**Kick-off: six-armed cargo multirotor for orchard pick-up**

Our orchard delivery service carries fruit by hand down slopes that no truck can reach. We need an electric hexacopter that flies it out. Our own fleet workshop will build and maintain 60 a year, so damaged pieces must be replaceable there.

**Load and flight**
- Payload 50 kg, in our existing carton: 434 wide, 786 long, 337 mm high. It is loaded by hand, onto a surface no higher than 150 mm.
- Take-off mass at most 150 kg, the limit of our operating permit.
- Hover for 0.3 hours with full load. The charging plan allows 20.9 kW in hover at 150 kg.
- Wind up to force 7. After losing any one motor it must still land under control.
- Landing on slopes: two legs may touch first, at 2 g.

**Energy**
- The field chargers are for lithium packs of 88.8 V nominal.
- One person changes the batteries without tools and lifts no more than 12 kg at a time.

**Space**
- Ready to fly, it must fit a clearing of 4 by 4 m.
- Without cargo it travels in a trailer bay 1.2 m wide, 1.6 m long and 1.4 m high. Two people make it ready without tools.

**Surroundings and safety**
- Dust, wet leaves and spray mist, outdoors all season.
- People work close to it. They must be able to make the drives dead by a switch on the aircraft, and the pilot by radio. A broken wire in these stops must not shut a motor down in flight.

**Cost**
- Aim for €35,000 an aircraft in parts and workshop time. Tooling must pay back at our volume.

The choice of processes and suppliers is open. Please start with the rotor layout and the mass budget, since the permit limit is the one we can't move.

**Design reasoning**

## What 150 kg asks of six arms

At 150 kg each arm lifts 150 × 9.81 / 6 = 245 N in hover. The motors lean 4° inward, which makes it 246 N. For wind and control I set a peak of 425 N an arm: 6 × 425 × cos 4° = 2,544 N, or 1.73 times the weight. Flying empty, at about 100 kg, the same thrust gives 2.6 g, which sets the load on the equipment.

| Rotors | Result |
|---|---|
| Six single, 1,194 mm | about 2 × 7.9 = 16 N m continuous a motor; a failure takes an arm's whole thrust |
| Twelve side by side, 1,194 mm | discs cover 13.4 m² of the 16 m² clearing, before body and gaps; they don't fit |
| **Six coaxial pairs, 1,194 mm** | 7.9 N m a motor; a failed motor leaves its partner |

The pairs win. Even four pairs at peak give 1,696 N against a weight of 1,472 N.

The side motors stand at x = ±1,155 and the end motors at ±640, ±1,190. The pattern is longer than wide because the body is. Six equal arms, 905 mm from joint to motor, then fit a narrow spine. Tips clear each other by about 75 mm. Over the tips it measures about 3.52 by 3.59 m.

## Direct drive, 7.9 N m at 1,800 rpm

A reducer would add mass and wear, so each propeller sits on an outrunner. The stator is 100 mm across and 30 high. At 19.5 kPa of air-gap shear it gives 19,500 × 2π × 0.05² × 0.03 = 9.2 N m continuously. The controller limits the peak to 15 N m.

Two sealed 6002 bearings, 39 mm apart, carry about 213 N of peak thrust; their rating is about 5.6 kN. Blades, motor kits and controllers are bought. The blades swing on steel sleeves, so they can be laid along the arm.

## Folding without loading the latch

Rigid arms can't enter a 1.2 m bay. Detachable ones need power connectors at every joint, so the arms fold down.

Peak moment at the joint is 425 × 0.905 = 385 N m. With the hinge above the tube, thrust would open the joint, and a latch 80 mm away would hold 4.8 kN. I put the hinge 41 mm below the tube's axis. Thrust then presses the sleeve's end face on the root, and the latch holds only the arm's weight. With contact about 68 mm above the hinge, the 10 mm pin carries 5.7 kN, or 36 MPa in double shear. As a simple beam it bends with 2,830 × 11.1 / 98 = 320 MPa, which the hardened steel stands, as it yields above 1,000 MPa. A ball-lock pin enters only when the hook is home.

The arm tube is carbon, 50 × 2.5 mm. Where it leaves the sleeve, bending is 425 × 780 / 4,220 = 79 MPa. Twist sets the wall more than strength. The pod's twisting frequency is estimated at 74 Hz; blades pass at 60 Hz in hover but 78 Hz at 2,350 rpm. Full throttle crosses the resonance, at 74 × 30 = 2,220 rpm. Either the tube must become stiffer or the controllers must skip that speed, and strain must be measured there.

## A flat spine between two decks

Arm roots 64 mm high are screwed and dowelled between two 2.5 mm decks. The upper deck needs openings for wiring. One large opening would cut the line between the side arms, so there are two hatches with a 64 mm bridge. If the bridge took a side arm's whole moment at the middle, it would carry 425 × 1.155 / 0.0665 = 7.4 kN, or 51 MPa beside its screw hole. Five posts shorten the spans that could buckle; the bridge's buckling load, with only the middle post under it, has yet to be worked out.

## A low rack for hand loading

A carton hung under the belly would have its floor above 500 mm. A rack between the feet puts the slats' tops at 98 mm. Seven inner slats carry the carton, and two straps run round the end slats.

At the landing's 2 g each inner slat takes 140 N, or 82 MPa. If the carton sags onto two slats, they see about 288 MPa, which 7075 tube stands, with a yield of about 500 MPa.

Landing at 2 g on two legs puts 1.47 kN on a foot. If both feet of one cross rail land and slide freely, the rail holds 1,472 × tan 19.5° = 521 N, and in the plane of leg and rail the leg bends by 521 × 73 / 1,683 = 23 MPa. The legs' 10° rake adds up to about 80 MPa at their tops. An 8 mm doubler leads each leg's moment into the arm root above.

## Four packs, because of 12 kg

Full hover for 0.3 h takes 20.9 × 0.3 = 6.27 kWh. Four packs of 88.8 V and 22 Ah hold 7.81 kWh, so it uses 80 %. Two packs would have 15.8 kg of cells each. Four have 7.9 kg, about 9.5 kg complete.

Conical pegs guide each pack, and two swing links with thumb screws hold it. The drives' peak on spent cells is estimated at 650 A: 162 A a pack, or 217 A with one out. The switches are for 250 A, but the cells, at 10C, only for 220 A. With one pack out that leaves under 2 % on an estimate, so the controllers need a lower limit for that case, which isn't set yet.

## Materials and processes at 60 a year

| Pieces | Material | Process and what it asks |
|---|---|---|
| Arm tubes | carbon, glass outside | bought roll-wrapped; sawn and drilled with dust extraction |
| Side rails, slats | 7075-T6 | sawn, side rails drilled; straight tube |
| Legs, cross rails | 6061-T6 | sawn and drilled |
| Roots, saddles, corners, tees, clamps | 6061-T6 | milled; rounded inner corners |
| Sleeves | 6061-T6 | extruded, then bored and milled |
| Motor bells, bases | 6061-T6 | turned, then milled or drilled |
| Decks, belly plate, tray | 6061-T6 | laser-cut, flat |
| Battery shells and backs, spine walls | 5052-H32 | laser-cut and bent |
| Hinge pins, motor shafts | stainless 420 | turned, hardened, ground |
| Canopy, arm clips, lead guards | PA12 | printed; no tooling |
| Battery ends, 480 a year | PC-ABS V0 | injection-moulded, with draft |
| Feet, 240 a year | natural rubber | moulded |

The cost aim speaks for aluminium arm tubes, but the permit limit comes first: in carbon the six weigh about 2.6 kg less. A glass ply outside keeps aluminium off the carbon, against corrosion; pins and drilled edges are set in resin.

Twist rules the lay-up. Aluminium would give 75 Hz, and at (60 / 75)² = 64 % of its stiffness the pod would resonate in hover. So 1.9 mm of the wall lies at 45° either way, 0.5 mm lengthwise and 0.1 mm is the glass: (1.9 × 33 + 0.6 × 5) / 2.5 = 26 GPa in shear against aluminium's 27. Bending is softer, about 41 GPa against 72. At peak thrust the pod rises some 16 mm and the wall strains 79 / 41,000 = 0.19 %, which carbon stands, at about half the 0.4 % usual in design. The saddles' split shuts before their bolts can crush the tube; the controller clamps' screws get only 1 N m.

## Leads through a fold, and a stop that fails flying

Each controller gets two 5 mm power leads and a signal lead through the hollow root and the tube. Folding draws in 41 × π/2 = 64 mm; waves in the tube store 71. A rubber grip anchors the leads in the root, and a nylon mouth guides them into the tube. About 26 m of power lead to the controllers, 4.6 m from the packs and the thin leads weigh 26 × 0.06 + 4.6 × 0.19 + 0.6 = 3.0 kg.

Twelve volts on a stop line open all four packs' switches. The canopy switch and the radio stop receiver both put it there. A broken wire in this circuit therefore stops nothing in flight, but it also disables that stop, so it must be tested before each flight. The packs also watch the line: a resistor across the contact of switch and receiver passes a small test current, too weak to open the packs' switches. If it falls, the packs report a break to the pilot and refuse to arm.

The canopy switch lies inside the ring of discs, out of safe reach while they turn. No place on the aircraft would cure that, as the clearing leaves at most (4,000 − 3,520) / 2 = 240 mm beyond the tips. So the loaders carry a guarded radio stop button of their own, which comes with the aircraft and works the same receiver as the pilot's; whether it may stand in for the switch while rotors turn is for you to decide. That answer and a lighter build, which the model that follows doesn't have yet, hold up its release, as do the calculations and settings that this text names as open.

## Building and servicing it

1. Bond and pin the landing frame. Screw the spine's floor to it before the glue sets, so that the two align.
2. Add keel, belly plate, walls and upper deck.
3. Build each arm complete with motors. Thread its leads through the root, then fit hinge pin and latch.
4. Fit avionics and canopy, then propellers, then batteries.

An arm comes off at one hinge pin, with its latch open, once canopy and tray are lifted and its leads are unplugged through a hatch.

## Check against the brief

| Target | Verdict |
|---|---|
| 50 kg in the carton | the rack carries it by calculation, to be tested; in flight missed for now, see the next but one row |
| Loading height 150 mm | met, 98 mm |
| Take-off mass 150 kg | **missed**: the budget is 90 kg empty, but the pieces add up to an estimated 99.9 kg and the leads to 3.0 kg, so 152.9 kg loaded; with aluminium arm tubes it would be 155.5 kg. Until mass comes out, payload is 47.1 kg. At least 2.9 kg and a reserve must still be found in belly plate, motor housings and landing frame, their strength worked out again, and the first aircraft weighed |
| 20.9 kW at 150 kg | to be tested; shaft power is 12 × 7.9 × 188.5 = 17.9 kW, which leaves 14 % for losses |
| 0.3 h hover | to be tested; 80 % of the charge at 150 kg |
| Force 7, one motor lost | to be tested; thrust reserve 1.73 with all motors, but (4 × 425 + 2 × 213) × cos 4° / 1,472 = 1.44 with one lost and the opposite pair matched to it; the wind's drag must still be set against that |
| Landing at 2 g on two legs | to be tested; two legs on one side or on a diagonal share no cross rail, so their tops and joints see more, and both cases must be calculated before release |
| 88.8 V; packs under 12 kg, no tools | met, about 9.5 kg |
| 4 × 4 m clearing | met, 3.52 × 3.59 m |
| Trailer bay | met: about 1.01 m wide, 1.26 long, 1.27 high |
| Ready without tools | met: two people work ball-lock pins, latches, arms and blades by hand |
| Damaged pieces replaceable in the workshop | met for whole arms, motors and packs; missed for single tubes of arms and landing frame, which are bonded. Would you accept an arm tube with its sleeve, and the landing frame whole, as the smallest spares? The spare frame's glue must set on a plate drilled like the lower deck, so that it fits any aircraft. Bolted clamps instead of glue would add mass |
| Dust and mist | to be tested; canopy and spine are closed, but the motors have only their bearings' lips, so windings and magnets need a sealing coat, which isn't specified yet |
| Switch and radio stop | radio stop provided, to be tested; switch **missed** while it can't be reached past turning rotors |
| €35,000 | not costed, and carbon arm tubes add to it; aluminium tube elsewhere, flat decks, bought motor kits and only two moulded pieces serve it. Whether both moulds and the sleeves' extrusion die pay back at 60 a year isn't shown either and belongs in the same costing |

Other trade-offs: the carton must come off before folding. For the last 5° of the fold the two front lower rotors must be turned 25° apart by hand, or their blades would meet. Only the side arms have clips, and the trailer must supply holders for the four end arms and the folded blades.

design.py (build123d, millimetres) builds the pieces and their assembly, and ends with product, the parts list, where each made piece names the folder of its shop programs. Its other words: bodies: what moves as one, the first standing still; joins: how the copies of a body hold; joints: a tree, each at 0 in the pose drawn; stops: copies that meet at the end of a range; springs: their two ends; cables: drawn only; order: each copy with the way it comes from, and how far; show: about six seconds of the product at work; limbs: a latch, tab or flap that bends as part of its piece; carries: the load of its use; yearly: how many are made in a year; spec: the ratings, loads, sizes and flows of such a product; drives: what moves each axis; tools: tool points with their payload; balances: it walks, flies, swims or balances. Part 1 of 4:

FILE: design.py
"""Twelve-rotor cargo drone: six folding arms with coaxial rotors, four batteries and a slatted rack for 50 kg."""
import functools
import math

from build123d import *


def sin(degrees):
    return math.sin(math.radians(degrees))


def cos(degrees):
    return math.cos(math.radians(degrees))


def tan(degrees):
    return math.tan(math.radians(degrees))


def four(x, y):
    return [(x, y), (-x, y), (-x, -y), (x, -y)]


def ring(radius, count, first=0):
    return [(radius * cos(first + 360 * k / count), radius * sin(first + 360 * k / count)) for k in range(count)]


# Threads and fits
PITCH = {3: 0.5, 4: 0.7, 5: 0.8, 6: 1, 8: 1.25, 12: 1.75}
TAP_DRILL = {3: 2.5, 4: 3.3, 5: 4.2, 6: 5, 8: 6.8}
CLEARANCE = {3: 3.4, 4: 4.5, 5: 5.5, 6: 6.6, 8: 8.5, 12: 12.5}
CLINCH_HOLE = 5.4  # M4 self-clinching nut
GLUE_GAP = 0.2  # on the diameter of every bonded socket
LEAD_IN = 0.5

# Layout: motor place and heading of each arm, anticlockwise from the right one
ARM_Z, ARM_REACH = 1120, 905
SIDE_MOTOR_X, END_MOTOR_X, END_MOTOR_Y, END_HEADING = 1155, 640, 1190, 56
POD_LEAN = 4  # the motors lean toward the body
ARMS = {
    "right": (SIDE_MOTOR_X, 0, 0),
    "rear right": (END_MOTOR_X, END_MOTOR_Y, END_HEADING),
    "rear left": (-END_MOTOR_X, END_MOTOR_Y, 180 - END_HEADING),
    "left": (-SIDE_MOTOR_X, 0, 180),
    "front left": (-END_MOTOR_X, -END_MOTOR_Y, 180 + END_HEADING),
    "front right": (END_MOTOR_X, -END_MOTOR_Y, -END_HEADING),
}
ROTOR_ANGLES = [70, 25, 22, 76, 135, 112, 32, 118, 105, 75, 24, 117]  # upper and lower rotor of each arm, from the arm
ROTOR_SENSES = [-1, 1, 1, -1] * 3  # 1 turns anticlockwise, seen from above

# Arm root and fold; x runs outward from the joint face
ROOT_L, ROOT_W, ROOT_H, ROOT_CORNER = 75, 64, 64, 3
ROOT_NOSE, ROOT_NOSE_D, ROOT_BLEND = 22, 62, 5.5
ROOT_BORE, ROOT_MOUTH, ROOT_LIP_D, ROOT_LIP = 46, 1.5, 42, 2  # cable way; the grip goes in from the joint and stops on the lip
ROOT_WINDOW, ROOT_WINDOW_X = (38, 26, 8.5), -49
ROOT_SCREWS = [(x, y) for x in (-35, -66) for y in (26, -26)]
ROOT_THREAD = 11
ROOT_DOWELS, DOWEL_D, DOWEL_L = [(-50.5, 26), (-50.5, -26)], 6, 12  # place each root and back its screws against the shear in each deck
DOWEL_SEAT, DOWEL_HOLE, DOWEL_DEPTH = DOWEL_D - 0.02, DOWEL_D + 0.1, 10.5
GRIP_T, GRIP_SQUEEZE, GRIP_HOLE, GRIP_Y, GRIP_SLIT = 6, 0.8, 10.4, 7.6, 2
HINGE_Z, HINGE_D, LUG_R, LUG_EDGE = -41, 10, 10, 6
FORK_W, FORK_GAP, FORK_PLAY = 44, 20.4, 0.15
BUSH_D = 12
TOOTH_L, TOOTH_Z = 10, 43
FOLD = 90
PIN_HEAD_D, PIN_HEAD_H, PIN_PLAY, PIN_GROOVE_D, PIN_GROOVE_W, PIN_TAIL = 15, 2.5, 0.04, 8, 1.05, 2.5
PIN_GROOVE_Z = -FORK_W - 0.2

# Sleeve, latch and tube
TUBE_D, TUBE_WALL, TUBE_START, TUBE_PAST = 50, 2.5, 4, 56
SLEEVE_D, SLEEVE_L, SLEEVE_BORE = 57, 125, TUBE_D + GLUE_GAP
RIB_W, RIB_FLAT, RIB_BLEND = 20, 30, 1
CHEEK_Z, CHEEK_X, CHEEK_END = 44, 52, 66
HEEL_X, GUSSET_END = 18, 85
CROSS_BOLT_X, CROSS_BOLT_Z, EAR_X, EAR_Z = 114, -34, 104, -42  # the bolt passes under the tube and draws the slit mouth onto it
SLIT_W, SLIT_X, SLIT_SAW_D = 2, 80, 63
SLIT_Z = 1.5 - SLEEVE_BORE / 2 - SLIT_SAW_D / 2
TUBE_PIN_X, TUBE_PIN_L = 20, 8  # two short pins on the neutral axis clock the tube and leave its bore free
GUARD_L, GUARD_BORE, GUARD_SETBACK = 30, 41, 0.4
LATCH_X, LATCH_Z, LATCH_T, LATCH_SLOT, LATCH_PIN, LATCH_OPEN = 42, 38, 10, 10.4, 5, 10
HOOK_PLAY = 0.3  # hook and tooth meet square and above the pivot, so the arm's weight pulls the hook shut and a lifted arm frees it
SAFETY_X, SAFETY_D, SAFETY_TIP, SAFETY_OUT = 22, 5, 6, 30  # the ball-lock pin enters only when the hook is home
LATCH_PIN_SEAT, LATCH_FOOT_Z = LATCH_PIN - 0.02, RIB_FLAT + 0.5
SPRING_X, SPRING_D, SPRING_WIRE, SPRING_COILS, SPRING_FREE = 70, 6.4, 0.8, 9, 27
SPRING_SEAT_D, SPRING_FOOT, SPRING_TOP = 7, 28, 50
LATCH_OUTLINE = [  # x, z, corner radius: hook, depth stop, foot, heel, thumb tail, back
    (-TOOTH_L - HOOK_PLAY, LATCH_Z, 0), (-TOOTH_L - HOOK_PLAY, 47, 2.2), (-5.5, 47, 2.2), (-5.5, TOOTH_Z, 0), (4, TOOTH_Z, 2.2),
    (6, LATCH_FOOT_Z, 0), (14, LATCH_FOOT_Z, 0), (20, 33, 5), (54, 32.1, 0), (60, 46, 3), (112, 47, 30), (135, 53, 2), (135, 58, 2), (110, 54, 30), (-8, 56.5, 12), (-23, 51, 2), (-23, 47, 1), (-13, LATCH_Z, 0)]
GROMMET_X, GROMMET_HOLE, GROMMET_BORE = ARM_REACH - 255, 20, 13  # the hole passes an XT60 plug

# Motor pod; z runs along the motors from the tube's axis
SADDLE_TOP, SADDLE_PLATE = 36, 5
SADDLE_GAP = 0.2  # the nip on the tube; the split then shuts and takes the rest of the bolts' load
SADDLE_X, SADDLE_RING, SADDLE_W, SADDLE_WAIST, SADDLE_CORNER = 48, 12, 92, 62, 5.5
SADDLE_BOLT_Y, SADDLE_THREAD = 40, 14
SADDLE_DROP = SADDLE_X * tan(POD_LEAN)
CLOCK_PIN_D, CLOCK_PIN_L, CLOCK_NOTCH_L = 5, 60, 66
ESC_X, ESC_L, ESC_W, ESC_H = ARM_REACH - 140, 140, 70, 34
ESC_HOLES = four(62, 26)
ESC_EAR = 5
CLAMP_T, CLAMP_W, CLAMP_H, CLAMP_THREAD = 10, 68, 62, 8.5
CLAMP_LUG_W, CLAMP_LUG_Z, CLAMP_SCREW_Z, CLAMP_SLIT = 18, -44, -39, 2

# Motor; z from the saddle's face
BASE_D, BASE_T, PILOT_D, PILOT_H = 96, 8, 40, 2
MOTOR_SCREWS = ring(32, 4, 45)
BASE_VENT_R, BASE_VENT_D, LEAD_NOTCH_W = 36, 18, 18
STATOR_BORE, STATOR_D, STATOR_Z, STATOR_H, STATOR_SLOTS, COIL_H = 44, 100, 19, 30, 36, 6
STATOR_SHOULDER_D, HUB_TOP = 48, 56
BEARING_BORE, BEARING_D, BEARING_W, BEARING_INNER_D, BEARING_STOP_D = 15, 32, 9, 20.4, 29  # 6002-2RS
BEARING_SEAT = BEARING_D + 0.02  # H7 with retaining compound; only the inner rings are pressed
BEARING_Z = (BASE_T, HUB_TOP - BEARING_W)
END_FLOAT, RACE_SPACER_D, RACE_SPACER_BORE = 0.1, 19, 15.2  # the spacer is longer than the shoulders lie apart, so the cap never loads the balls
RACE_Z = (BEARING_Z[0] - END_FLOAT, BEARING_Z[1])
RACE_SPACER_L = RACE_Z[1] - RACE_Z[0] - BEARING_W
MAGNETS, MAGNET_T, AIR_GAP, MAGNET_RING_D, MAGNET_Z, MAGNET_H = 42, 2.5, 0.5, 110, 18, 32
BELL_D, BELL_Z, BELL_TOP, BELL_ROOF, BELL_EDGE, BELL_INSIDE_D = 113, 10, 68, 64, 3, 108
BELL_SEAT_D, BELL_SEAT_Z, BELL_BOSS_D = 44, 72, 20
BELL_VENTS, BELL_VENT_R, BELL_SPOKE, BELL_VENT_CORNER = 6, (27, 48), 11, 4.5
SHAFT_PRESS, SHAFT_HEAD_D, SHAFT_HEAD_H, SHAFT_HOLLOW_D, SHAFT_HOLLOW, SHAFT_THREAD = 0.04, 20, 3, 10, 42, 12
CAP_D, CAP_T, JOURNAL_D = 20, 3, BEARING_BORE + 0.01  # k5; the cap clamps both inner rings and their spacer against the bell
SHAFT_FOOT = RACE_Z[0] + 0.3

# Propeller
PROP_R, BLADE_PIVOT, BLADE_BOLT = 597, 40, 8
EYE_R, EYE_T, WASHER_T, TRAILING_EDGE = 17, 12, 1.6, 1.2
PIVOT_D, PIVOT_BORE, WASHER_D, FRICTION_T = 12, 8.2, 18, 2  # the rubber washer is squeezed by a fifth
SHIM_BORE, SHIM_PLAY = 20, 0.05  # the eye bears on a washer and a shim as wide as the jaws; the shim lies round the rubber and is picked for its play
SHIM_T = WASHER_T - SHIM_PLAY
CONING, CONING_FROM = 2, 90  # the blades are laid up near the angle where lift and spin balance
HUB_SCREWS = ring(15.5, 4, 45)
HUB_T, HUB_W, HUB_BLOCK, HUB_BLOCK_CORNER, HUB_PLATE_T = 9, 28, (40, 36), 6, 5
HUB_H = HUB_T + EYE_T + 2 * WASHER_T
BLADE_Z = BELL_SEAT_Z + HUB_T + WASHER_T + EYE_T / 2
BLADE_ROWS = [  # radius, leading edge, trailing edge, thickness, camber
    (44, 15, -15, 10, 0), (54, 16, -16, 9, 0.7), (70, 20, -22, 8, 3), (90, 28, -38, 7.5, 4.5), (115, 34, -59, 7.5, 6), (145, 37, -74, 7.5, 6.5),
    (180, 39, -78, 7.5, 6.5), (230, 40, -74, 7, 6), (300, 40, -60, 6.3, 5), (400, 39, -41, 5.2, 3.8), (500, 37, -26, 4, 2.6),
    (550, 34, -20, 3, 2), (580, 25, -17, 2.4, 1.4), (PROP_R, 6, -15, 1.8, 0.6)]
PROP_PITCH, TWIST_FROM, TWIST_TO = 16.5 * 25.4, 64, 140  # the flat shank twists up to the screw's pitch between these radii
STOP_X, STOP_Y = BLADE_PIVOT - HUB_BLOCK[0] / 2 + HUB_BLOCK_CORNER, HUB_BLOCK[1] / 2 - HUB_BLOCK_CORNER
BLADE_FOLD = round(180 - math.degrees(math.atan2(STOP_Y, STOP_X) + math.asin((EYE_R + HUB_BLOCK_CORNER) / math.hypot(STOP_X, STOP_Y))), 1)

# Spine and keel
DECK_T, WALL_T, BEND_R = 2.5, 1.5, 2
LOWER_DECK_Z, UPPER_DECK_Z = ARM_Z - ROOT_H / 2 - DECK_T, ARM_Z + ROOT_H / 2
DECK_X, DECK_SHOULDER_Y, DECK_NOSE, DECK_SETBACK, DECK_LAP, DECK_CORNER = 125, 358, (32, 468), 24, 7, 4
LOBE_CORNER = 10
WALL_X, WALL_END_Y, LOBE_Y, LOBE_END_X = 120, 357, 34, 222
NOSE_Y, NOSE_FLAT, NOSE_ANGLE, NOSE_WING = 463, 29, 26, 60
TAB_W, TAB_PLAY = 20, 0.3
WALL_TABS, LOBE_TAB, NOSE_TAB = (125, 245), 150, 32
INLET_Y, INLET_Z, INLET_D, INLET_BORE = 341, ARM_Z, 24, 20  # battery leads
POST_X, POST_YS, POST_AF, POST_STUD, POST_THREAD = 108, (85, 285), 10, 14, 14
SPINE_POSTS = four(POST_X, sum(POST_YS) / 2) + [(0, 0)]  # halve the spans over which thrust could buckle the upper deck and its bridge
POST_HOLE = 14  # for the middle post and its screw
HAND_HOLE_Y, HAND_HOLE_D = 345, 64  # reaches the nuts of lamp and antennas
POSTS = [p for y in POST_YS for p in four(POST_X, y)]
BELLY_Z, BELLY_T, BELLY_X, BELLY_Y, BELLY_NOTCH = 884, 2.5, 228, 326, (195, 42)
BELLY_TOP = BELLY_Z + BELLY_T
KEEL_H, KEEL_Y = LOWER_DECK_Z - BELLY_TOP, 300
KEEL_SIDE_TABS, KEEL_END_TABS = (-185, 0, 185), (-65, 65)
KEEL_WINDOW, KEEL_VENTS, KEEL_VENT = (200, 140, 25), 7, (60, 5)
KEEL_INLET, KEEL_INLET_D = (85, 40), 14  # rail sensors' cable
DECK_INLET_Y, DECK_INLET_D, DECK_INLET_BORE = 215, 20, 14  # the only openings in the spine's floor, filled by the leads from the keel
HATCH, HATCH_Y = (140, 86, 25), 75  # two hatches; the bridge between them carries the side arms' push
DOUBLER_T = 8
DOUBLER_OUTLINE = [(-25, 33, 6), (-25, -33, 6), (-124, -51, 22), (-124, -6, 14), (-74, 33, 14)]  # from the arm's joint face
DOUBLER_WINDOW = (-46, 0, 28)
CLIP_T, CLIP_X, CLIP_R, CLIP_MOUTH, CLIP_TIP, CLIP_W, CLIP_SCREWS = 15, 135, 35, 45, 30, 48, (150, 182)
CLIP_WINDOW = (226, 44, 18)
CLIP_AXIS = SIDE_MOTOR_X - ARM_REACH - HINGE_Z
CLIP_SLIT, CLIP_RELIEF, CLIP_SPREAD = 3, (3, 11), 1.8  # the slit runs from the window to the tube and makes each jaw a long spring
CLIP_JAW_ROOT = (CLIP_WINDOW[0] - (CLIP_WINDOW[1] - CLIP_WINDOW[2]) / 2, (CLIP_W + CLIP_WINDOW[2]) / 4)

# Battery; x across from its middle, y along it, z up from the belly plate
PACK_X, PACK_Y, PACK_W, PACK_L = 180, 185, 102, 280
PACK_SHEET, END_WALL, END_DEPTH, END_RIM, END_RECESS, END_DRAFT, END_CORNER = 1.2, 2.5, 22, 16, 8, 1, 5
PACK_SKIN = END_WALL + 0.25
ROOF_TOP = UPPER_DECK_Z + DECK_T + ROOT_H - BELLY_TOP  # level with the posts
ROOF_Z, PACK_H = ROOF_TOP - PACK_SHEET, ROOF_TOP + PACK_SKIN
SHELL_L, SHELL_BEND = PACK_L - 2 * END_WALL - 1, 2.5
FLANGE_W, FLANGE_SCREW_Y = 17, 70
HANDLE_Y, HANDLE_W, HANDLE_T, HANDLE_RISE, HANDLE_GRIP = 76, 25, 2, 50, 110
LINK_W, LINK_T, LINK_STUD_HOLE = 20, 3, 7.5
PACK_SCREW_Z, PACK_SCREW_IN, PACK_SCREW_HOLE = 110, 14, 4.8
PEG_D, PEG_L, PEG_LAND, PEG_TIP_D, PEG_THREAD, PEG_Y, PEG_HOLE = 14, 15, 5, 4, 7, 110, 14.5  # the cones find a pack that is 5 aside
CUP_D, CUP_H = 19.5, 14
LOOP_R = 28  # the battery leads leave their plug outward and come back under it
SOCKET_Z, SOCKET_HOLE = INLET_Z + 2 * LOOP_R - BELLY_TOP, (30, 44)
CELLS, CELL_T, CELL_W, CELL_L = 24, 10.5, 88, 186
PAD_T, SIDE_PAD_T = 3, 4.5  # foam round the cells; the sides squeeze theirs by a third
TOP_PAD_GAP, END_PAD, END_PAD_X = 2, (33, 20), 14  # the cell plate squeezes a floor pad by a third on the top cell
CELL_PLATE_W, CELL_PLATE_WINDOW = 87, (150, 38, 10)
SOCKET_FRONT, PLUG_BODY, PLUG_NOSE = 6, (32, 48, 32), (20, 34, 14)
CATCH_W, CATCH_T, CATCH_BARB, CATCH_Z = 12, 1.6, 0.7, 3

# Electronics
POWER_BOARD, POWER_BOARD_T, POWER_HOLES, SPACER_H = (128, 220), 2.4, four(57, 40) + four(57, 82), 8
PORT_PAIRS = [(64, 0, 0), (31, 110, 90), (-31, 110, 90), (-64, 0, 180), (-31, -110, 270), (31, -110, 270)]  # x, y and heading of each arm's sockets
PORT_POWER, PORT_CAN, PORT_PITCH, PORT_H, SIGNAL_H = 9, 23.5, 7.2, 4, 2.2  # XT60 and signal socket, from the pair's middle
PLUS_STUD, MINUS_STUD, STUD_H, AUX_Y, PACK_PORT = (28, 42), (28, 64), 13, 72, (42, 53)
LOOM_PORTS = {"bus": (0, -48), "throttle": (0, -36)}
FLIGHT_BOARD, FLIGHT_BOARD_T, FLIGHT_HOLES, DAMPER_H = (90, 84), 1.6, four(40, 37), 8
FLIGHT_EDGES = {-1: {"front supply": 29, "radio": 18, "front lamp": 8.5, "bus": -3.5, "throttle": -23},
                1: {"rear supply": 29, "switch": 18, "receiver": 7, "rear lamp": -4, "radar": -15, "stop receiver": -27}}
FLIGHT_PORTS = {name: (x, edge) for edge, places in FLIGHT_EDGES.items() for name, x in places.items()}
TRAY, TRAY_T, TRAY_SCREWS, TRAY_SLOT, TRAY_SLOT_Y = (160, 320), 2, four(66, 140), (84, 26), 60
CANOPY, CANOPY_FLANGE, CANOPY_H, CANOPY_WALL, CANOPY_CORNER = (170, 340), (202, 376), 50, 2, 24
CANOPY_FLANGE_T, CANOPY_BOSS_D, GASKET_T, GASKET_GAP = 3, 8, 3, 2  # wall and bosses stand on the deck and limit the squeeze
CANOPY_SCREWS = four(60, 179) + four(93, 65)
SWITCH_AT, VENT_AT = (45, 125), (-45, 125)
STOP_RECEIVER, STOP_RECEIVER_AT = (30, 50, 16), (-54, 105)
RADIO, RADIO_Y, RECEIVER, RECEIVER_Y = (90, 56, 24), -115, (70, 48, 16), 102
CONVERTER, CONVERTER_Y, CONVERTER_HOLE_X = (110, 70, 32), 110, 62
DOWN_CAMERA_HOLE = 22

# Nose fittings
PUCK_Y, PUCK_D, PUCK_H, WHIP_Y, WHIP_L, WHIP_BASE_D, WHIP_BASE_L, WHIP_D, LAMP_D, STUD = 428, 84, 28, 445, 287, 36, 78, 13, 24, 12

# Landing frame; each pair of legs lies in a plane through its feet
FOOT_X, FOOT_Y, FOOT_R, FOOT_STEM_D, FOOT_STEM_L = 478, 533, 18, 14, 10
RAKE, SPLAY = 10, 19.5
LEG_D, LEG_WALL, LEG_SEAT = 40, 1.5, 24
LEG_RUN = (LOWER_DECK_Z - DOUBLER_T - FOOT_R) / cos(RAKE) / cos(SPLAY)
LEG_LEAN = math.degrees(math.acos(cos(RAKE) * cos(SPLAY)))
SOCKET_D, SOCKET_L, SOCKET_ROOF, SOCKET_SCREWS, SOCKET_THREAD = 47, 85, 22, four(10, 10), 11
LEG_L = round(LEG_RUN - LEG_SEAT - SOCKET_ROOF - 0.5)
RACK_Z = 90
RAIL_H = (RACK_Z - FOOT_R) / cos(RAKE)
RAIL_Y = FOOT_Y - RAIL_H * sin(RAKE)
CROSS_RAIL_D, SIDE_RAIL_D, SLAT_D, RAIL_WALL, SLAT_WALL = 35, 30, 16, 1.2, 1.5
SIDE_RAIL_X, SLATS, SLAT_PITCH = 375, 9, 105
SLAT_YS = [SLAT_PITCH * (k - SLATS // 2) for k in range(SLATS)]
SLAT_L = 2 * SIDE_RAIL_X + SIDE_RAIL_D
CORNER_T, CORNER_H, CORNER_IN, CORNER_RAIL_SEAT, CORNER_WEB, CORNER_EDGE = 46, 96, 82, 25, 6, 4
CORNER_POCKET = [(-77, 5), (-25, 5), (-42, 50), (-77, 50)]
CROSS_RAIL_L = 2 * (FOOT_X - CORNER_IN + CORNER_RAIL_SEAT) - 1
TEE_D, TEE_W, TEE_TAIL, TEE_SEAT, TEE_SHOULDER = 42, 36, 50, 20, 23
SIDE_RAIL_L = round(2 * (RAIL_Y - TEE_SEAT) - 0.5)
FRAME_PIN_D, FRAME_PIN_HOLE = 4, 4.1  # a bonded cross pin clocks each socket of the frame and backs its glue
SOCKET_PIN_Z, CORNER_LEG_PIN, CORNER_RAIL_PIN, TEE_PIN_Y = -55, 60, -69, 36
LEG_PIN_L, RING_PIN_L, TAIL_PIN_L = 45, 40, 35
PLATE_TOP, PLATE_WAIST, PLATE_TAIL, PLATE_TAIL_W, PLATE_RETURN, PLATE_BOLTS = 965, 767, 730, 22, 12, (760, 935)  # the waist is a height, the rest run along the leg
RADAR_X, RADAR, CAMERA_X, CAMERA, SENSOR_BOLT_X, SEAT_H, SEAT_W = -222, (120, 62, 28), 228, (110, 32, 44), 35, 21, 28
RAIL_SLEEVE_D, LEG_SLEEVE_D = 6, 8  # keep the bolts from crushing rail and legs
LENS_D, LENS_AT, LENS_H = 18, 30, 3  # the landing camera looks down between the rear rail and the last slat
TIE_X, TIE_STATIONS = 302, (330, 700)

# Cargo
CARTON, CARTON_Y, CARTON_WALL = (434, 786, 337), -11, 4
STRAP_X, STRAP_W, STRAP_T = 130, 30, 1.5
CORD_D, CORD_HOLE = 6, 10  # the safety cords pass the belly plate in grommets
PAYLOAD_KG = 50

# Drive: at 150 kg a pair of rotors hovers at 1,800 rpm with 246 N and 7.9 N m a motor; the controllers limit the torque to 15 N m
TOP_RPM, PEAK_THRUST, VOLTS, HOVER_WATTS = 2350, 425, 88.8, 20900  # thrust in newtons a pair
RATED_TORQUE, PEAK_TORQUE = 9.2, 15  # rated: 19.5 kPa of shear in the air gap

LOW, HIGH = (Align.CENTER, Align.CENTER, Align.MIN), (Align.CENTER, Align.CENTER, Align.MAX)


# Features that several pieces share

def polygon(points, plane=Plane.XY):
    """A face through corners (u, v) or (u, v, radius)."""
    with BuildSketch() as sketch:
        Polygon(*[p[:2] for p in points], align=None)
        for u, v, radius in (p for p in points if len(p) > 2 and p[2]):
            fillet(sketch.vertices().sort_by_distance((u, v, 0))[0], radius)
    face = sketch.sketch.face()
    return plane * (face if face.normal_at().Z > 0 else -face)


def turned(profile, mode=Mode.ADD):
    """Revolves corners (r, z) about z."""
    revolve(polygon(profile, Plane.XZ), Axis.Z, mode=mode)


def disc(d, z0, z1, at=((0, 0),), mode=Mode.ADD):
    with Locations(*[(x, y, z0) for x, y in at]):
        Cylinder(d / 2, z1 - z0, align=LOW, mode=mode)


def drilled(at, along, d, depth, lead_in=0):
    with Locations(Plane(at, z_dir=along)):
        Cylinder(d / 2, depth, align=LOW, mode=Mode.SUBTRACT)
        if lead_in:
            Cone(d / 2 + lead_in, d / 2, lead_in, align=LOW, mode=Mode.SUBTRACT)


def drill_depth(m, thread):
    return thread + 3 * PITCH[m]


def tapped(at, along, m, thread, depth=None):
    drilled(at, along, m, thread)
    drilled(at, along, TAP_DRILL[m], depth or drill_depth(m, thread))


def tube(d, wall, length):
    with BuildSketch() as section:
        Circle(d / 2)
        Circle(d / 2 - wall, mode=Mode.SUBTRACT)
    extrude(section.sketch, length)


def rounded_box(size, radius, z=0, mode=Mode.ADD, at=(0, 0)):
    with BuildSketch(Plane.XY.offset(z)) as outline:
        with Locations(at):
            RectangleRounded(size[0], size[1], radius)
    extrude(outline.sketch, size[2], mode=mode)


def strip(path, thickness, radius, plane=Plane.XY):
    """The section of a bent sheet whose middle follows the path."""
    with BuildSketch() as section:
        with BuildLine():
            FilletPolyline(*path, radius=radius + thickness / 2)
        trace(line_width=thickness)
    return plane * section.sketch


# Places

def arm_place(x, y, heading):
    return Pos(x, y, ARM_Z) * Rot(0, 0, heading) * Pos(-ARM_REACH, 0, 0)


def spot(place, x=0, y=0, z=0):
    return (place * Pos(x, y, z)).position


def way(place, x, y, z):
    return spot(place, x, y, z) - spot(place)


SAME, FLIP, HALF_TURN = Location(), Rot(180, 0, 0), Rot(0, 0, 180)
ALONG_X, ALONG_Y, UPRIGHT = Rot(0, 90, 0), Rot(-90, 0, 0), Rot(90, 0, 0)
ARM = [arm_place(*a) for a in ARMS.values()]
POD = [a * Pos(ARM_REACH, 0, 0) * Rot(0, -POD_LEAN, 0) for a in ARM]
SADDLE = [p * turn for p in POD for turn in (SAME, Rot(0, 180, 0))]
MOTOR = [p * turn * Pos(0, 0, SADDLE_TOP) for p in POD for turn in (SAME, FLIP)]
ROTOR = [m * Rot(0, 0, angle * (-1) ** k) for k, (m, angle) in enumerate(zip(MOTOR, ROTOR_ANGLES))]
PIVOT = [r * turn * Pos(BLADE_PIVOT, 0, 0) for r in ROTOR for turn in (SAME, HALF_TURN)]
BLADE = [p * Pos(0, 0, BLADE_Z) * (FLIP if k // 2 % 2 else SAME) for k, p in enumerate(PIVOT)]
ARM_SIDE = [a * turn for a in ARM for turn in (SAME, FLIP)]
ESC = [s * Pos(ESC_X, CLAMP_W / 2, 0) * ALONG_Y for s in ARM_SIDE]
CLAMP = [a * Pos(ESC_X + x, 0, 0) * Rot(0, 0, 90) * UPRIGHT for a in ARM for x, _ in ESC_HOLES[:2]]
ENDS = [SAME, HALF_TURN]  # front, rear
LEG_PLANE = [e * Pos(0, -FOOT_Y, FOOT_R) * Rot(-RAKE, 0, 0) for e in ENDS]
CORNER = [p * turn * Pos(FOOT_X, 0, 0) for p in LEG_PLANE for turn in (SAME, HALF_TURN)]
LEG = [c * Rot(0, -SPLAY, 0) for c in CORNER]
SOCKET_FACE = [Pos(spot(g, z=LEG_RUN)) * Rot(0, 0, math.degrees(math.atan2(way(g, 0, 0, -1).Y, way(g, 0, 0, -1).X))) for g in LEG]
END_ARMS = (5, 4, 2, 1)  # the arm over each leg
DOUBLER = [ARM[k] * Pos(0, 0, LOWER_DECK_Z - DOUBLER_T / 2 - ARM_Z) * turn * Pos(0, 0, -DOUBLER_T / 2) for k, turn in zip(END_ARMS, (FLIP, SAME, FLIP, SAME))]
TEE = [e * Pos(x, -RAIL_Y, RACK_Z) for e in ENDS for x in (SIDE_RAIL_X, -SIDE_RAIL_X)]
QUARTERS = [Pos(0, 0, ARM_Z) * turn for turn in (SAME, Rot(0, 180, 0), HALF_TURN, FLIP)]
PACK = [side * Pos(PACK_X, y, BELLY_TOP) * turn for side in ENDS for y, turn in zip((-PACK_Y, PACK_Y), ENDS)]  # four packs of one build, each with its socket at the outer end
PACK_END = [p * Pos(0, 0, PACK_H / 2) * turn * UPRIGHT * Pos(0, 0, PACK_L / 2) for p in PACK for turn in ENDS]  # outer end, inner end
NOSE_LAMP = [e * Pos(0, -NOSE_Y, ARM_Z) * UPRIGHT for e in ENDS]
RADAR_SEAT = Pos(RADAR_X, RAIL_Y, RACK_Z) * FLIP
CAMERA_SEAT = Pos(CAMERA_X, RAIL_Y, RACK_Z) * UPRIGHT
DECK_TOP, FLOOR_Z = UPPER_DECK_Z + DECK_T, LOWER_DECK_Z + DECK_T
TRAY_TOP = DECK_TOP + TRAY_T
POWER_Z, FLIGHT_Z = FLOOR_Z + SPACER_H, TRAY_TOP + DAMPER_H
PORT = [Pos(x, y, POWER_Z + POWER_BOARD_T) * Rot(0, 0, heading) for x, y, heading in PORT_PAIRS]


# Arm

def make_arm_root():
    """Bolted between the decks; carries the hinge fork below and the latch tooth above."""
    with BuildPart() as root:
        with BuildSketch(Plane.YZ.offset(-ROOT_L)):
            RectangleRounded(ROOT_W, ROOT_H, ROOT_CORNER)
        extrude(amount=ROOT_L - ROOT_NOSE)
        with BuildSketch(Plane.YZ.offset(-ROOT_NOSE)) as nose:
            Circle(ROOT_NOSE_D / 2)
            Rectangle(RIB_W, TOOTH_Z, align=(Align.CENTER, Align.MIN))
            Rectangle(FORK_W, LUG_R - HINGE_Z, align=(Align.CENTER, Align.MAX))
            fillet([v for v in nose.vertices() if v.Y and abs(math.hypot(v.X, v.Y) - ROOT_NOSE_D / 2) < 0.01 and abs(v.Y) > 1], ROOT_BLEND)
        extrude(amount=ROOT_NOSE)
        with Locations((-ROOT_NOSE, 0, ROOT_H / 2)):
            Box(ROOT_NOSE - TOOTH_L, ROOT_W, TOOTH_Z, align=(Align.MIN, Align.CENTER, Align.MIN), mode=Mode.SUBTRACT)
        low, high = HINGE_Z - LUG_R, HINGE_Z + LUG_R
        extrude(polygon([(0, low), (LUG_R, low, LUG_EDGE), (LUG_R, high, LUG_EDGE), (0, high)], Plane.XZ), FORK_W / 2, both=True)
        slot = [(-FORK_GAP / 2, low), (FORK_GAP / 2, low), (FORK_GAP / 2, high + 5, 5), (-FORK_GAP / 2, high + 5, 5)]
        extrude(polygon(slot, Plane.YZ.offset(-LUG_R - FORK_PLAY)), 3 * LUG_R, mode=Mode.SUBTRACT)
        drilled((0, 0, 0), (-1, 0, 0), ROOT_BORE, ROOT_L - ROOT_LIP, ROOT_MOUTH)
        drilled((0, 0, 0), (-1, 0, 0), ROOT_LIP_D, ROOT_L)
        with BuildSketch(Plane.XZ):
            with Locations((ROOT_WINDOW_X, 0)):
                RectangleRounded(*ROOT_WINDOW)
        extrude(amount=ROOT_W, both=True, mode=Mode.SUBTRACT)
        drilled((0, FORK_W / 2, HINGE_Z), (0, -1, 0), HINGE_D, FORK_W, LEAD_IN)
        for side in (1, -1):
            for x, y in ROOT_SCREWS:
                tapped((x, y, side * ROOT_H / 2), (0, 0, -side), 6, ROOT_THREAD)
            for x, y in ROOT_DOWELS:
                drilled((x, y, side * ROOT_H / 2), (0, 0, -side), DOWEL_SEAT, DOWEL_DEPTH, LEAD_IN)
                with Locations(Plane((x, y, side * (ROOT_H / 2 - DOWEL_DEPTH)), z_dir=(0, 0, -side))):
                    Cone(DOWEL_SEAT / 2, 0, 0.3 * DOWEL_SEAT, align=LOW, mode=Mode.SUBTRACT)
    return root.part


def make_cable_grip():
    """A slit rubber disc, closed round the threaded leads and pushed into the root from the joint; it anchors them and shields the spine from spray."""
    with BuildPart() as grip:
        with BuildSketch():
            Circle((ROOT_BORE + GRIP_SQUEEZE) / 2)
            with Locations(ring(GRIP_Y, 2, 90)):
                Circle(GRIP_HOLE / 2, mode=Mode.SUBTRACT)
            with Locations(ring(GRIP_Y + ROOT_BORE / 4, 2, 90)):
                Rectangle(GRIP_SLIT, ROOT_BORE / 2, mode=Mode.SUBTRACT)
        extrude(amount=GRIP_T)
    return grip.part


def sleeve_section():
    """The extruded section: a ring with the latch rib above and the hinge rib below."""
    with BuildSketch() as section:
        Circle(SLEEVE_D / 2)
        with Locations((0, HINGE_Z - LUG_R)):
            Rectangle(RIB_W, CHEEK_Z - HINGE_Z + LUG_R, align=(Align.CENTER, Align.MIN))
        fillet([v for v in section.vertices() if 1 < abs(v.Y) < RIB_FLAT], RIB_BLEND)
        Circle(SLEEVE_BORE / 2, mode=Mode.SUBTRACT)
    return section.sketch


def make_arm_sleeve():
    """Bonded and pinned on the tube, and clamped at its mouth; thrust presses its end face on the root."""
    low = HINGE_Z - LUG_R
    with BuildPart() as sleeve:
        extrude(Plane.YZ * sleeve_section(), SLEEVE_L)
        extrude(polygon([(CHEEK_X, CHEEK_Z), (CHEEK_END, RIB_FLAT, 9), (SLEEVE_L, RIB_FLAT), (SLEEVE_L, CHEEK_Z)], Plane.XZ), RIB_W, both=True, mode=Mode.SUBTRACT)
        underside = [(HEEL_X, low), (GUSSET_END, -RIB_FLAT, 20), (EAR_X, -RIB_FLAT, 8.5), (EAR_X, EAR_Z, 3), (SLEEVE_L, EAR_Z), (SLEEVE_L, low)]
        extrude(polygon(underside, Plane.XZ), RIB_W, both=True, mode=Mode.SUBTRACT)
        with BuildSketch(Plane.XZ):
            with Locations((SLIT_X + SLEEVE_L / 2, SLIT_Z)):
                SlotCenterToCenter(SLEEVE_L, SLIT_SAW_D)
        extrude(amount=SLIT_W / 2, both=True, mode=Mode.SUBTRACT)
        with Locations(Pos(0, 0, HINGE_Z) * UPRIGHT):
            Cylinder(LUG_R, RIB_W)
        with Locations((0, 0, RIB_FLAT)):
            Box(SLEEVE_L, LATCH_SLOT, CHEEK_Z, align=(Align.MIN, Align.CENTER, Align.MIN), mode=Mode.SUBTRACT)
        drilled((SLEEVE_L, 0, 0), (-1, 0, 0), SLEEVE_BORE, 1, LEAD_IN)
        drilled((0, RIB_W / 2, HINGE_Z), (0, -1, 0), BUSH_D, RIB_W, LEAD_IN)
        drilled((LATCH_X, RIB_W / 2, LATCH_Z), (0, -1, 0), LATCH_PIN_SEAT, RIB_W)
        drilled((SPRING_X, 0, RIB_FLAT), (0, 0, -1), SPRING_SEAT_D, RIB_FLAT - SPRING_FOOT)
        drilled((SAFETY_X, RIB_W / 2, LATCH_Z), (0, -1, 0), SAFETY_D + 0.1, RIB_W, LEAD_IN)
        drilled((CROSS_BOLT_X, RIB_W / 2, CROSS_BOLT_Z), (0, -1, 0), CLEARANCE[5], RIB_W)
        drilled((TUBE_PIN_X, SLEEVE_D, 0), (0, -1, 0), FRAME_PIN_HOLE, 2 * SLEEVE_D)
    return sleeve.part


def make_lead_guard():
    """A nylon bell mouth in the tube's end, over which the sleeved leads slide as the arm folds."""
    r, bore = TUBE_D / 2 - TUBE_WALL - 0.15, GUARD_BORE / 2
    with BuildPart() as guard:
        turned([(bore, GUARD_SETBACK, 4), (TUBE_D / 2 - 0.15, GUARD_SETBACK), (TUBE_D / 2 - 0.15, TUBE_START), (r, TUBE_START), (r, GUARD_L - LEAD_IN), (r - LEAD_IN, GUARD_L), (bore, GUARD_L, 1)])
        drilled((0, TUBE_D, TUBE_PIN_X), (0, -1, 0), FRAME_PIN_D + 0.3, 2 * TUBE_D)
    return guard.part


def make_hinge_pin():
    r, groove = (HINGE_D - PIN_PLAY) / 2, PIN_GROOVE_Z
    end = groove - PIN_GROOVE_W - PIN_TAIL
    with BuildPart() as pin:
        turned([(0, PIN_HEAD_H), (PIN_HEAD_D / 2 - LEAD_IN, PIN_HEAD_H), (PIN_HEAD_D / 2, PIN_HEAD_H - LEAD_IN), (PIN_HEAD_D / 2, 0), (r, 0, LEAD_IN), (r, groove),
                (PIN_GROOVE_D / 2, groove), (PIN_GROOVE_D / 2, groove - PIN_GROOVE_W), (r, groove - PIN_GROOVE_W), (r, end + LEAD_IN), (r - LEAD_IN, end), (0, end)])
    return pin.part


def make_latch():
    """Its hook drops behind the root's tooth until it lies on the tooth's top; a thumb on its tail lifts it."""
    with BuildPart() as latch:
        extrude(polygon(LATCH_OUTLINE), LATCH_T / 2, both=True)
        drilled((LATCH_X, LATCH_Z, LATCH_T / 2), (0, 0, -1), LATCH_PIN + 0.05, LATCH_T)
        drilled((SAFETY_X, LATCH_Z, LATCH_T / 2), (0, 0, -1), SAFETY_D + 0.2, LATCH_T)
        drilled((SPRING_X, SPRING_TOP, 0), (0, -1, 0), SPRING_SEAT_D, 6)
    return latch.part


def make_latch_spring():
    with BuildPart() as spring:
        tube(SPRING_D, SPRING_WIRE, SPRING_TOP - SPRING_FOOT)
    return spring.part


CLOCK_PIN_X = ARM_REACH - SADDLE_X / cos(POD_LEAN)
TUBE_L = ARM_REACH + TUBE_PAST - TUBE_START
TUBE_HOLES = [(TUBE_PIN_X, (0, 1), FRAME_PIN_HOLE), (GROMMET_X, (0, 1), GROMMET_HOLE), (CLOCK_PIN_X, (0, 1), CLOCK_PIN_D + 0.1)]


def make_arm_tube():
    """Roll-wrapped: 0.5 of carbon lengthwise inside, 1.9 at 45 degrees either way for twist, and 0.1 of glass outside against corrosion."""
    with BuildPart() as arm:
        tube(TUBE_D, TUBE_WALL, TUBE_L)
        for station, (x, y), d in TUBE_HOLES:
            drilled((x * TUBE_D, y * TUBE_D, station - TUBE_START), (-x, -y, 0), d, 2 * TUBE_D)
    return arm.part


def saddle_outline():
    x0, x1, y0, y1 = SADDLE_X - SADDLE_RING / 2, SADDLE_X + SADDLE_RING / 2, SADDLE_WAIST / 2, SADDLE_W / 2
    half = [(x1, -y1, SADDLE_CORNER), (x1, y1, SADDLE_CORNER), (x0, y1, SADDLE_CORNER), (x0, y0, 8.5), (-x0, y0, 8.5), (-x0, y1, SADDLE_CORNER)]
    return polygon(half + [(-x, -y, r) for x, y, r in half])


def make_motor_saddle():
    """Half of the split clamp on the tube's end; carries one motor. Its bolts pass at one end and are threaded at the other."""
    with BuildPart() as saddle:
        extrude(Pos(0, 0, SADDLE_TOP) * saddle_outline(), -SADDLE_TOP - SADDLE_DROP)
        with Locations((0, 0, SADDLE_TOP - SADDLE_PLATE)):
            Box(2 * SADDLE_X - SADDLE_RING, SADDLE_W, SADDLE_W, align=HIGH, mode=Mode.SUBTRACT)
        for side in (1, -1):
            with Locations((side * SADDLE_X, 0, SADDLE_GAP / 2 - side * SADDLE_DROP)):
                Box(SADDLE_RING, SADDLE_W, SADDLE_TOP, align=HIGH, mode=Mode.SUBTRACT)
            with BuildSketch(Plane.XY.offset(CLOCK_PIN_D / 2 + 0.1 - side * SADDLE_DROP)):
                with Locations((side * SADDLE_X, 0)):
                    SlotOverall(CLOCK_NOTCH_L, CLOCK_PIN_D + 0.1, rotation=90)
            extrude(amount=-CLOCK_PIN_D, mode=Mode.SUBTRACT)
        with Locations(Rot(0, 90 + POD_LEAN, 0)):
            Cylinder(TUBE_D / 2, 4 * SADDLE_X, mode=Mode.SUBTRACT)
        drilled((0, 0, SADDLE_TOP), (0, 0, -1), PILOT_D, SADDLE_PLATE, LEAD_IN)
        disc(CLEARANCE[5], SADDLE_TOP - SADDLE_PLATE, SADDLE_TOP, MOTOR_SCREWS, Mode.SUBTRACT)
        for y in (SADDLE_BOLT_Y, -SADDLE_BOLT_Y):
            drilled((SADDLE_X, y, SADDLE_TOP), (0, 0, -1), CLEARANCE[5], 2 * SADDLE_TOP)
            tapped((-SADDLE_X, y, SADDLE_DROP + SADDLE_GAP / 2), (0, 0, 1), 5, SADDLE_THREAD)
    return saddle.part


def make_controller_clamp():
    """A slit collar with a speed controller screwed to each side."""
    x, y, lug = CLAMP_W / 2, CLAMP_H / 2, CLAMP_LUG_W / 2
    half = [(lug, CLAMP_LUG_Z, 1), (lug, -y, 3.5), (x, -y, 1), (x, y, 1)]
    with BuildPart() as clamp:
        extrude(polygon(half + [(-u, v, r) for u, v, r in half[::-1]]), CLAMP_T / 2, both=True)
        drilled((0, 0, CLAMP_T / 2), (0, 0, -1), TUBE_D, CLAMP_T, LEAD_IN)
        Box(CLAMP_SLIT, -CLAMP_LUG_Z, CLAMP_T, align=(Align.CENTER, Align.MAX, Align.CENTER), mode=Mode.SUBTRACT)
        drilled((lug, CLAMP_SCREW_Z, 0), (-1, 0, 0), CLEARANCE[4], lug)
        drilled((-lug, CLAMP_SCREW_Z, 0), (1, 0, 0), 4, lug)
        for u, v in four(x, ESC_HOLES[0][1]):
            tapped((u, v, 0), (-u, 0, 0), 4, CLAMP_THREAD)
    return clamp.part


# Motor and propeller

BASE_PROFILE = [
    (BEARING_SEAT / 2 + LEAD_IN, -PILOT_H), (PILOT_D / 2 - LEAD_IN, -PILOT_H), (PILOT_D / 2 - 0.025, LEAD_IN - PILOT_H), (PILOT_D / 2 - 0.025, 0), (BASE_D / 2, 0),
    (BASE_D / 2, BASE_T - LEAD_IN), (BASE_D / 2 - LEAD_IN, BASE_T), (STATOR_SHOULDER_D / 2, BASE_T), (STATOR_SHOULDER_D / 2, STATOR_Z), (STATOR_BORE / 2 - 0.03, STATOR_Z),
    (STATOR_BORE / 2 - 0.03, STATOR_Z + STATOR_H), (PILOT_D / 2, STATOR_Z + STATOR_H + 4), (PILOT_D / 2, HUB_TOP), (BEARING_SEAT / 2 + LEAD_IN, HUB_TOP),
    (BEARING_SEAT / 2, HUB_TOP - LEAD_IN), (BEARING_SEAT / 2, BEARING_Z[1]), (BEARING_STOP_D / 2, BEARING_Z[1]), (BEARING_STOP_D / 2, BEARING_Z[0] + BEARING_W),
    (BEARING_SEAT / 2, BEARING_Z[0] + BEARING_W), (BEARING_SEAT / 2, LEAD_IN - PILOT_H)]
BASE_VENTS = ring(BASE_VENT_R, 4, 90)


def make_motor_base():
    """Flange with a pilot below; the hub carries the stator outside and both bearings inside."""
    with BuildPart() as base:
        turned(BASE_PROFILE)
        disc(BASE_VENT_D, 0, BASE_T, BASE_VENTS, Mode.SUBTRACT)
        with Locations((0, BASE_VENT_R, 0)):
            Box(LEAD_NOTCH_W, BASE_D, BASE_T, align=(Align.CENTER, Align.MIN, Align.MIN), mode=Mode.SUBTRACT)
        disc(5, 0, BASE_T, MOTOR_SCREWS, Mode.SUBTRACT)
    return base.part


BELL_SEAT = MAGNET_RING_D / 2 + 0.04
BELL_PROFILE = [
    (BELL_SEAT + LEAD_IN, BELL_Z), (BELL_D / 2, BELL_Z), (BELL_D / 2, BELL_TOP - BELL_EDGE), (BELL_D / 2 - BELL_EDGE, BELL_TOP), (BELL_SEAT_D / 2 + 2, BELL_TOP),
    (BELL_SEAT_D / 2, BELL_SEAT_Z), (BEARING_BORE / 2 + LEAD_IN, BELL_SEAT_Z), (BEARING_BORE / 2, BELL_SEAT_Z - LEAD_IN), (BEARING_BORE / 2, HUB_TOP), (BELL_BOSS_D / 2, HUB_TOP),
    (BELL_BOSS_D / 2, BELL_ROOF), (BELL_INSIDE_D / 2, BELL_ROOF), (BELL_INSIDE_D / 2, MAGNET_Z + MAGNET_H), (BELL_SEAT, MAGNET_Z + MAGNET_H), (BELL_SEAT, BELL_Z + LEAD_IN)]


def make_motor_bell():
    """The turning cup: magnets inside, vents in the roof, and a propeller seat of four M4 on a 31 circle."""
    with BuildPart() as bell:
        turned(BELL_PROFILE)
        with BuildSketch(Plane.XY.offset(BELL_ROOF)) as vents:
            Circle(BELL_VENT_R[1])
            Circle(BELL_VENT_R[0], mode=Mode.SUBTRACT)
            with PolarLocations(BELL_VENT_R[1], BELL_VENTS):
                Rectangle(BELL_VENT_R[1], BELL_SPOKE, mode=Mode.SUBTRACT)
            fillet(vents.vertices(), BELL_VENT_CORNER)
        extrude(amount=BELL_TOP - BELL_ROOF, mode=Mode.SUBTRACT)
        disc(4, BELL_ROOF, BELL_SEAT_Z, HUB_SCREWS, Mode.SUBTRACT)
    return bell.part


SHAFT_TOP = BELL_SEAT_Z + SHAFT_HEAD_H
SHAFT_PROFILE = [
    (JOURNAL_D / 2 - LEAD_IN, SHAFT_FOOT), (JOURNAL_D / 2, SHAFT_FOOT + LEAD_IN), (JOURNAL_D / 2, HUB_TOP), ((BEARING_BORE + SHAFT_PRESS) / 2, HUB_TOP + 1),
    ((BEARING_BORE + SHAFT_PRESS) / 2, BELL_SEAT_Z, LEAD_IN), (SHAFT_HEAD_D / 2 - 0.02, BELL_SEAT_Z), (SHAFT_HEAD_D / 2 - 0.02, SHAFT_TOP - LEAD_IN), (SHAFT_HEAD_D / 2 - LEAD_IN, SHAFT_TOP)]


def make_motor_shaft():
    """Hardened, ground and pressed into the bell; its head takes the thrust and centres the propeller hub."""
    with BuildPart() as shaft:
        turned([(0, SHAFT_FOOT), *SHAFT_PROFILE, (0, SHAFT_TOP)])
        drilled((0, 0, SHAFT_TOP), (0, 0, -1), SHAFT_HOLLOW_D, SHAFT_HOLLOW)
        tapped((0, 0, SHAFT_FOOT), (0, 0, 1), 6, SHAFT_THREAD)
    return shaft.part


def make_bearing_spacer():
    with BuildPart() as spacer:
        tube(RACE_SPACER_D, (RACE_SPACER_D - RACE_SPACER_BORE) / 2, RACE_SPACER_L)
    return spacer.part


def make_shaft_cap():
    with BuildPart() as cap:
        turned([(CLEARANCE[6] / 2, 0), (CAP_D / 2 - LEAD_IN, 0), (CAP_D / 2, LEAD_IN), (CAP_D / 2, CAP_T), (CLEARANCE[6] / 2, CAP_T)])
    return cap.part


def hub_outline():
    with BuildSketch() as outline:
        SlotCenterToCenter(2 * BLADE_PIVOT, HUB_W)
        RectangleRounded(*HUB_BLOCK, HUB_BLOCK_CORNER)
        fillet([v for v in outline.vertices() if abs(abs(v.Y) - HUB_W / 2) < 0.01 and abs(v.X) < BLADE_PIVOT - 1], 5.5)
    return outline.sketch


BLADE_BOLTS = ring(BLADE_PIVOT, 2)

def make_propeller_hub():
    """Lower jaw of the blade fork; its middle block spaces the plate and stops the folding blades."""
    with BuildPart() as hub:
        extrude(hub_outline(), HUB_T)
        rounded_box((*HUB_BLOCK, HUB_H), HUB_BLOCK_CORNER)
        drilled((0, 0, 0), (0, 0, 1), SHAFT_HEAD_D, HUB_H, LEAD_IN)
        disc(CLEARANCE[4], 0, HUB_H, HUB_SCREWS, Mode.SUBTRACT)
        disc(BLADE_BOLT, 0, HUB_T, BLADE_BOLTS, Mode.SUBTRACT)
    return hub.part


def make_hub_plate():
    with BuildPart() as plate:
        extrude(hub_outline(), HUB_PLATE_T)
        disc(CLEARANCE[4], 0, HUB_PLATE_T, HUB_SCREWS, Mode.SUBTRACT)
        disc(BLADE_BOLT + 0.3, 0, HUB_PLATE_T, BLADE_BOLTS, Mode.SUBTRACT)
    return plate.part


def make_blade_sleeve():
    """The blade swings on it, and the bolt is drawn tight against it."""
    length = HUB_H - HUB_T
    with BuildPart() as sleeve:
        turned([(PIVOT_BORE / 2, 0), (PIVOT_D / 2, 0), (PIVOT_D / 2, length - LEAD_IN), (PIVOT_D / 2 - LEAD_IN, length), (PIVOT_BORE / 2, length)])
    return sleeve.part


def blade_pitch(radius):
    share = min(1, max(0, (radius - TWIST_FROM) / (TWIST_TO - TWIST_FROM)))
    return sin(90 * share) ** 2 * math.degrees(math.atan(PROP_PITCH / (2 * math.pi * radius)))


def camber_point(row, u, off=0):
    """A point at a share of the chord, on the camber line or off it."""
    radius, lead, trail, _, camber = row
    y = lead + (trail - lead) * u
    return Vector(radius - BLADE_PIVOT, y, max(0, radius - CONING_FROM) * tan(CONING) + y * tan(blade_pitch(radius)) + 4 * camber * u * (1 - u) + off)


def blade_section(row):
    """A cambered aerofoil with a blunt trailing edge."""
    def half(u):
        form = 2.969 * u ** 0.5 - 1.26 * u - 3.516 * u ** 2 + 2.843 * u ** 3 - 1.036 * u ** 4
        return ((row[3] - 0.55 * TRAILING_EDGE) * form + TRAILING_EDGE * u ** 0.5) / 2

    steps = [(1 - cos(15 * k)) for k in range(7)]
    points = [camber_point(row, u, half(u)) for u in steps[:0:-1]] + [camber_point(row, u, -half(u)) for u in steps]
    return Wire([Edge.make_spline(points, parameters=list(range(len(points)))), Edge.make_line(points[-1], points[0])])


@functools.cache
def make_blade_anticlockwise():
    """A stock folding blade: carbon skins on a foam core, with a solid shank and a bushed eye."""
    with BuildPart() as blade:
        disc(2 * EYE_R, -EYE_T / 2, EYE_T / 2)
        add(Solid.make_loft([blade_section(row) for row in BLADE_ROWS]))
        disc(PIVOT_D + 0.1, -EYE_T / 2, EYE_T / 2, mode=Mode.SUBTRACT)
    return blade.part


def make_blade_clockwise():
    with BuildPart() as blade:
        add(make_blade_anticlockwise())
        mirror(about=Plane.XZ, mode=Mode.REPLACE)
    return blade.part


# Spine and keel

def flat(point):
    return point.X, point.Y


def deck_outline():
    inner, outer = (flat(spot(ARM[1], -DECK_SETBACK, y)) for y in (ROOT_W / 2 + 2, -ROOT_W / 2 - 2))
    lobe = ROOT_W / 2 + DECK_LAP
    quarter = [(spot(ARM[0], -DECK_SETBACK).X, lobe), (DECK_X, lobe), (DECK_X, DECK_SHOULDER_Y), outer, inner, DECK_NOSE]
    half = quarter + [(-x, y) for x, y in quarter[::-1]]
    return polygon([(x, y, LOBE_CORNER if (abs(x), abs(y)) == (DECK_X, lobe) else DECK_CORNER) for x, y in half + [(-x, -y) for x, y in half]])


def slots(places):
    """Slots for the walls' tabs at (x, y, angle)."""
    with BuildSketch() as sketch:
        with Locations(*[Pos(x, y) * Rot(0, 0, angle) for x, y, angle in places]):
            Rectangle(TAB_W + TAB_PLAY, WALL_T + TAB_PLAY)
    return sketch.sketch


WALL_MID, LOBE_MID, NOSE_MID, KEEL_MID = (v - WALL_T / 2 for v in (WALL_X, LOBE_Y, NOSE_Y, KEEL_Y))


def nose_wing(run):
    return NOSE_FLAT + run * cos(NOSE_ANGLE), NOSE_MID - run * sin(NOSE_ANGLE)


SPINE_SLOTS = [(x, y, 90) for v in WALL_TABS for x, y in four(WALL_MID, v)] + [(x, y, 0) for x, y in four(LOBE_TAB, LOBE_MID)]
SPINE_SLOTS += [(x, y, -math.copysign(NOSE_ANGLE, x * y)) for x, y in four(*nose_wing(NOSE_TAB))]
KEEL_SLOTS = [(side * WALL_MID, y, 90) for side in (1, -1) for y in KEEL_SIDE_TABS] + [(x, side * KEEL_MID, 0) for side in (1, -1) for x in KEEL_END_TABS]
DECK_SCREWS = [flat(spot(a, x, y)) for a in ARM for x, y in ROOT_SCREWS]
DECK_DOWELS = [flat(spot(a, x, y)) for a in ARM for x, y in ROOT_DOWELS]
SIDE_ROOT_SCREWS, END_ROOT_SCREWS = ([flat(spot(ARM[k], x, y)) for k in arms for x, y in ROOT_SCREWS] for arms in ((0, 3), END_ARMS))
LEG_SCREWS = [flat(spot(s, x, y)) for s in SOCKET_FACE for x, y in SOCKET_SCREWS]


def deck():
    extrude(deck_outline(), DECK_T)
    extrude(slots(SPINE_SLOTS), DECK_T, mode=Mode.SUBTRACT)
    disc(CLEARANCE[6], 0, DECK_T, DECK_SCREWS + POSTS + SPINE_POSTS, Mode.SUBTRACT)
    disc(DOWEL_HOLE, 0, DECK_T, DECK_DOWELS, Mode.SUBTRACT)


def make_lower_deck():
    with BuildPart() as plate:
        deck()
        extrude(slots(KEEL_SLOTS), DECK_T, mode=Mode.SUBTRACT)
        disc(DECK_INLET_D, 0, DECK_T, ring(DECK_INLET_Y, 2, 90), Mode.SUBTRACT)
        disc(CLEARANCE[5], 0, DECK_T, LEG_SCREWS, Mode.SUBTRACT)
        disc(CLEARANCE[4], 0, DECK_T, POWER_HOLES, Mode.SUBTRACT)
        disc(CLEARANCE[STUD], 0, DECK_T, [(0, -WHIP_Y)], Mode.SUBTRACT)
    return plate.part


def make_upper_deck():
    with BuildPart() as plate:
        deck()
        for at in ring(HATCH_Y, 2, 90):
            rounded_box((*HATCH[:2], DECK_T), HATCH[2], mode=Mode.SUBTRACT, at=at)
        disc(CLINCH_HOLE, 0, DECK_T, TRAY_SCREWS + CANOPY_SCREWS, Mode.SUBTRACT)
        disc(HAND_HOLE_D, 0, DECK_T, ring(HAND_HOLE_Y, 2, 90), Mode.SUBTRACT)
        disc(CLEARANCE[STUD], 0, DECK_T, ring(PUCK_Y, 2, 90), Mode.SUBTRACT)
    return plate.part


DOUBLER_HOLES = [(CLEARANCE[6], ROOT_SCREWS), (CLEARANCE[5], [flat(spot(DOUBLER[3].inverse() * SOCKET_FACE[3], x, y)) for x, y in SOCKET_SCREWS])]


def make_leg_doubler():
    """Under the lower deck; it takes a leg's moment to the root of the arm above, and so into both decks. Turned over, it fits the other side."""
    with BuildPart() as doubler:
        extrude(polygon(DOUBLER_OUTLINE), DOUBLER_T)
        for d, places in DOUBLER_HOLES:
            disc(d, 0, DOUBLER_T, places, Mode.SUBTRACT)
        disc(DOUBLER_WINDOW[2], 0, DOUBLER_T, [DOUBLER_WINDOW[:2]], Mode.SUBTRACT)
    return doubler.part


def tabs(places, height):
    """Tabs at (x, y, angle), above and below a wall of that height."""
    with Locations(*[Pos(x, y) * Rot(0, 0, angle) for x, y, angle in places]):
        Box(TAB_W, WALL_T, height + 2 * BELLY_T)


WALL_H = ROOT_H - 0.2


def make_spine_wall():
    """Closes one quarter of the spine; the battery leads enter near its end."""
    with BuildPart() as wall:
        extrude(strip([(WALL_MID, WALL_END_Y), (WALL_MID, LOBE_MID), (LOBE_END_X, LOBE_MID)], WALL_T, BEND_R), WALL_H / 2, both=True)
        tabs([(WALL_MID, y, 90) for y in WALL_TABS] + [(LOBE_TAB, LOBE_MID, 0)], WALL_H)
        drilled((WALL_X, INLET_Y, 0), (-1, 0, 0), INLET_D, WALL_T)
    return wall.part


def make_nose_wall():
    x, y = nose_wing(NOSE_WING)
    with BuildPart() as wall:
        extrude(strip([(x, y), (NOSE_FLAT, NOSE_MID), (-NOSE_FLAT, NOSE_MID), (-x, y)], WALL_T, BEND_R), WALL_H / 2, both=True)
        x, y = nose_wing(NOSE_TAB)
        tabs([(x, y, -NOSE_ANGLE), (-x, y, NOSE_ANGLE)], WALL_H)
        drilled((0, NOSE_Y, 0), (0, -1, 0), CLEARANCE[STUD], WALL_T)
    return wall.part
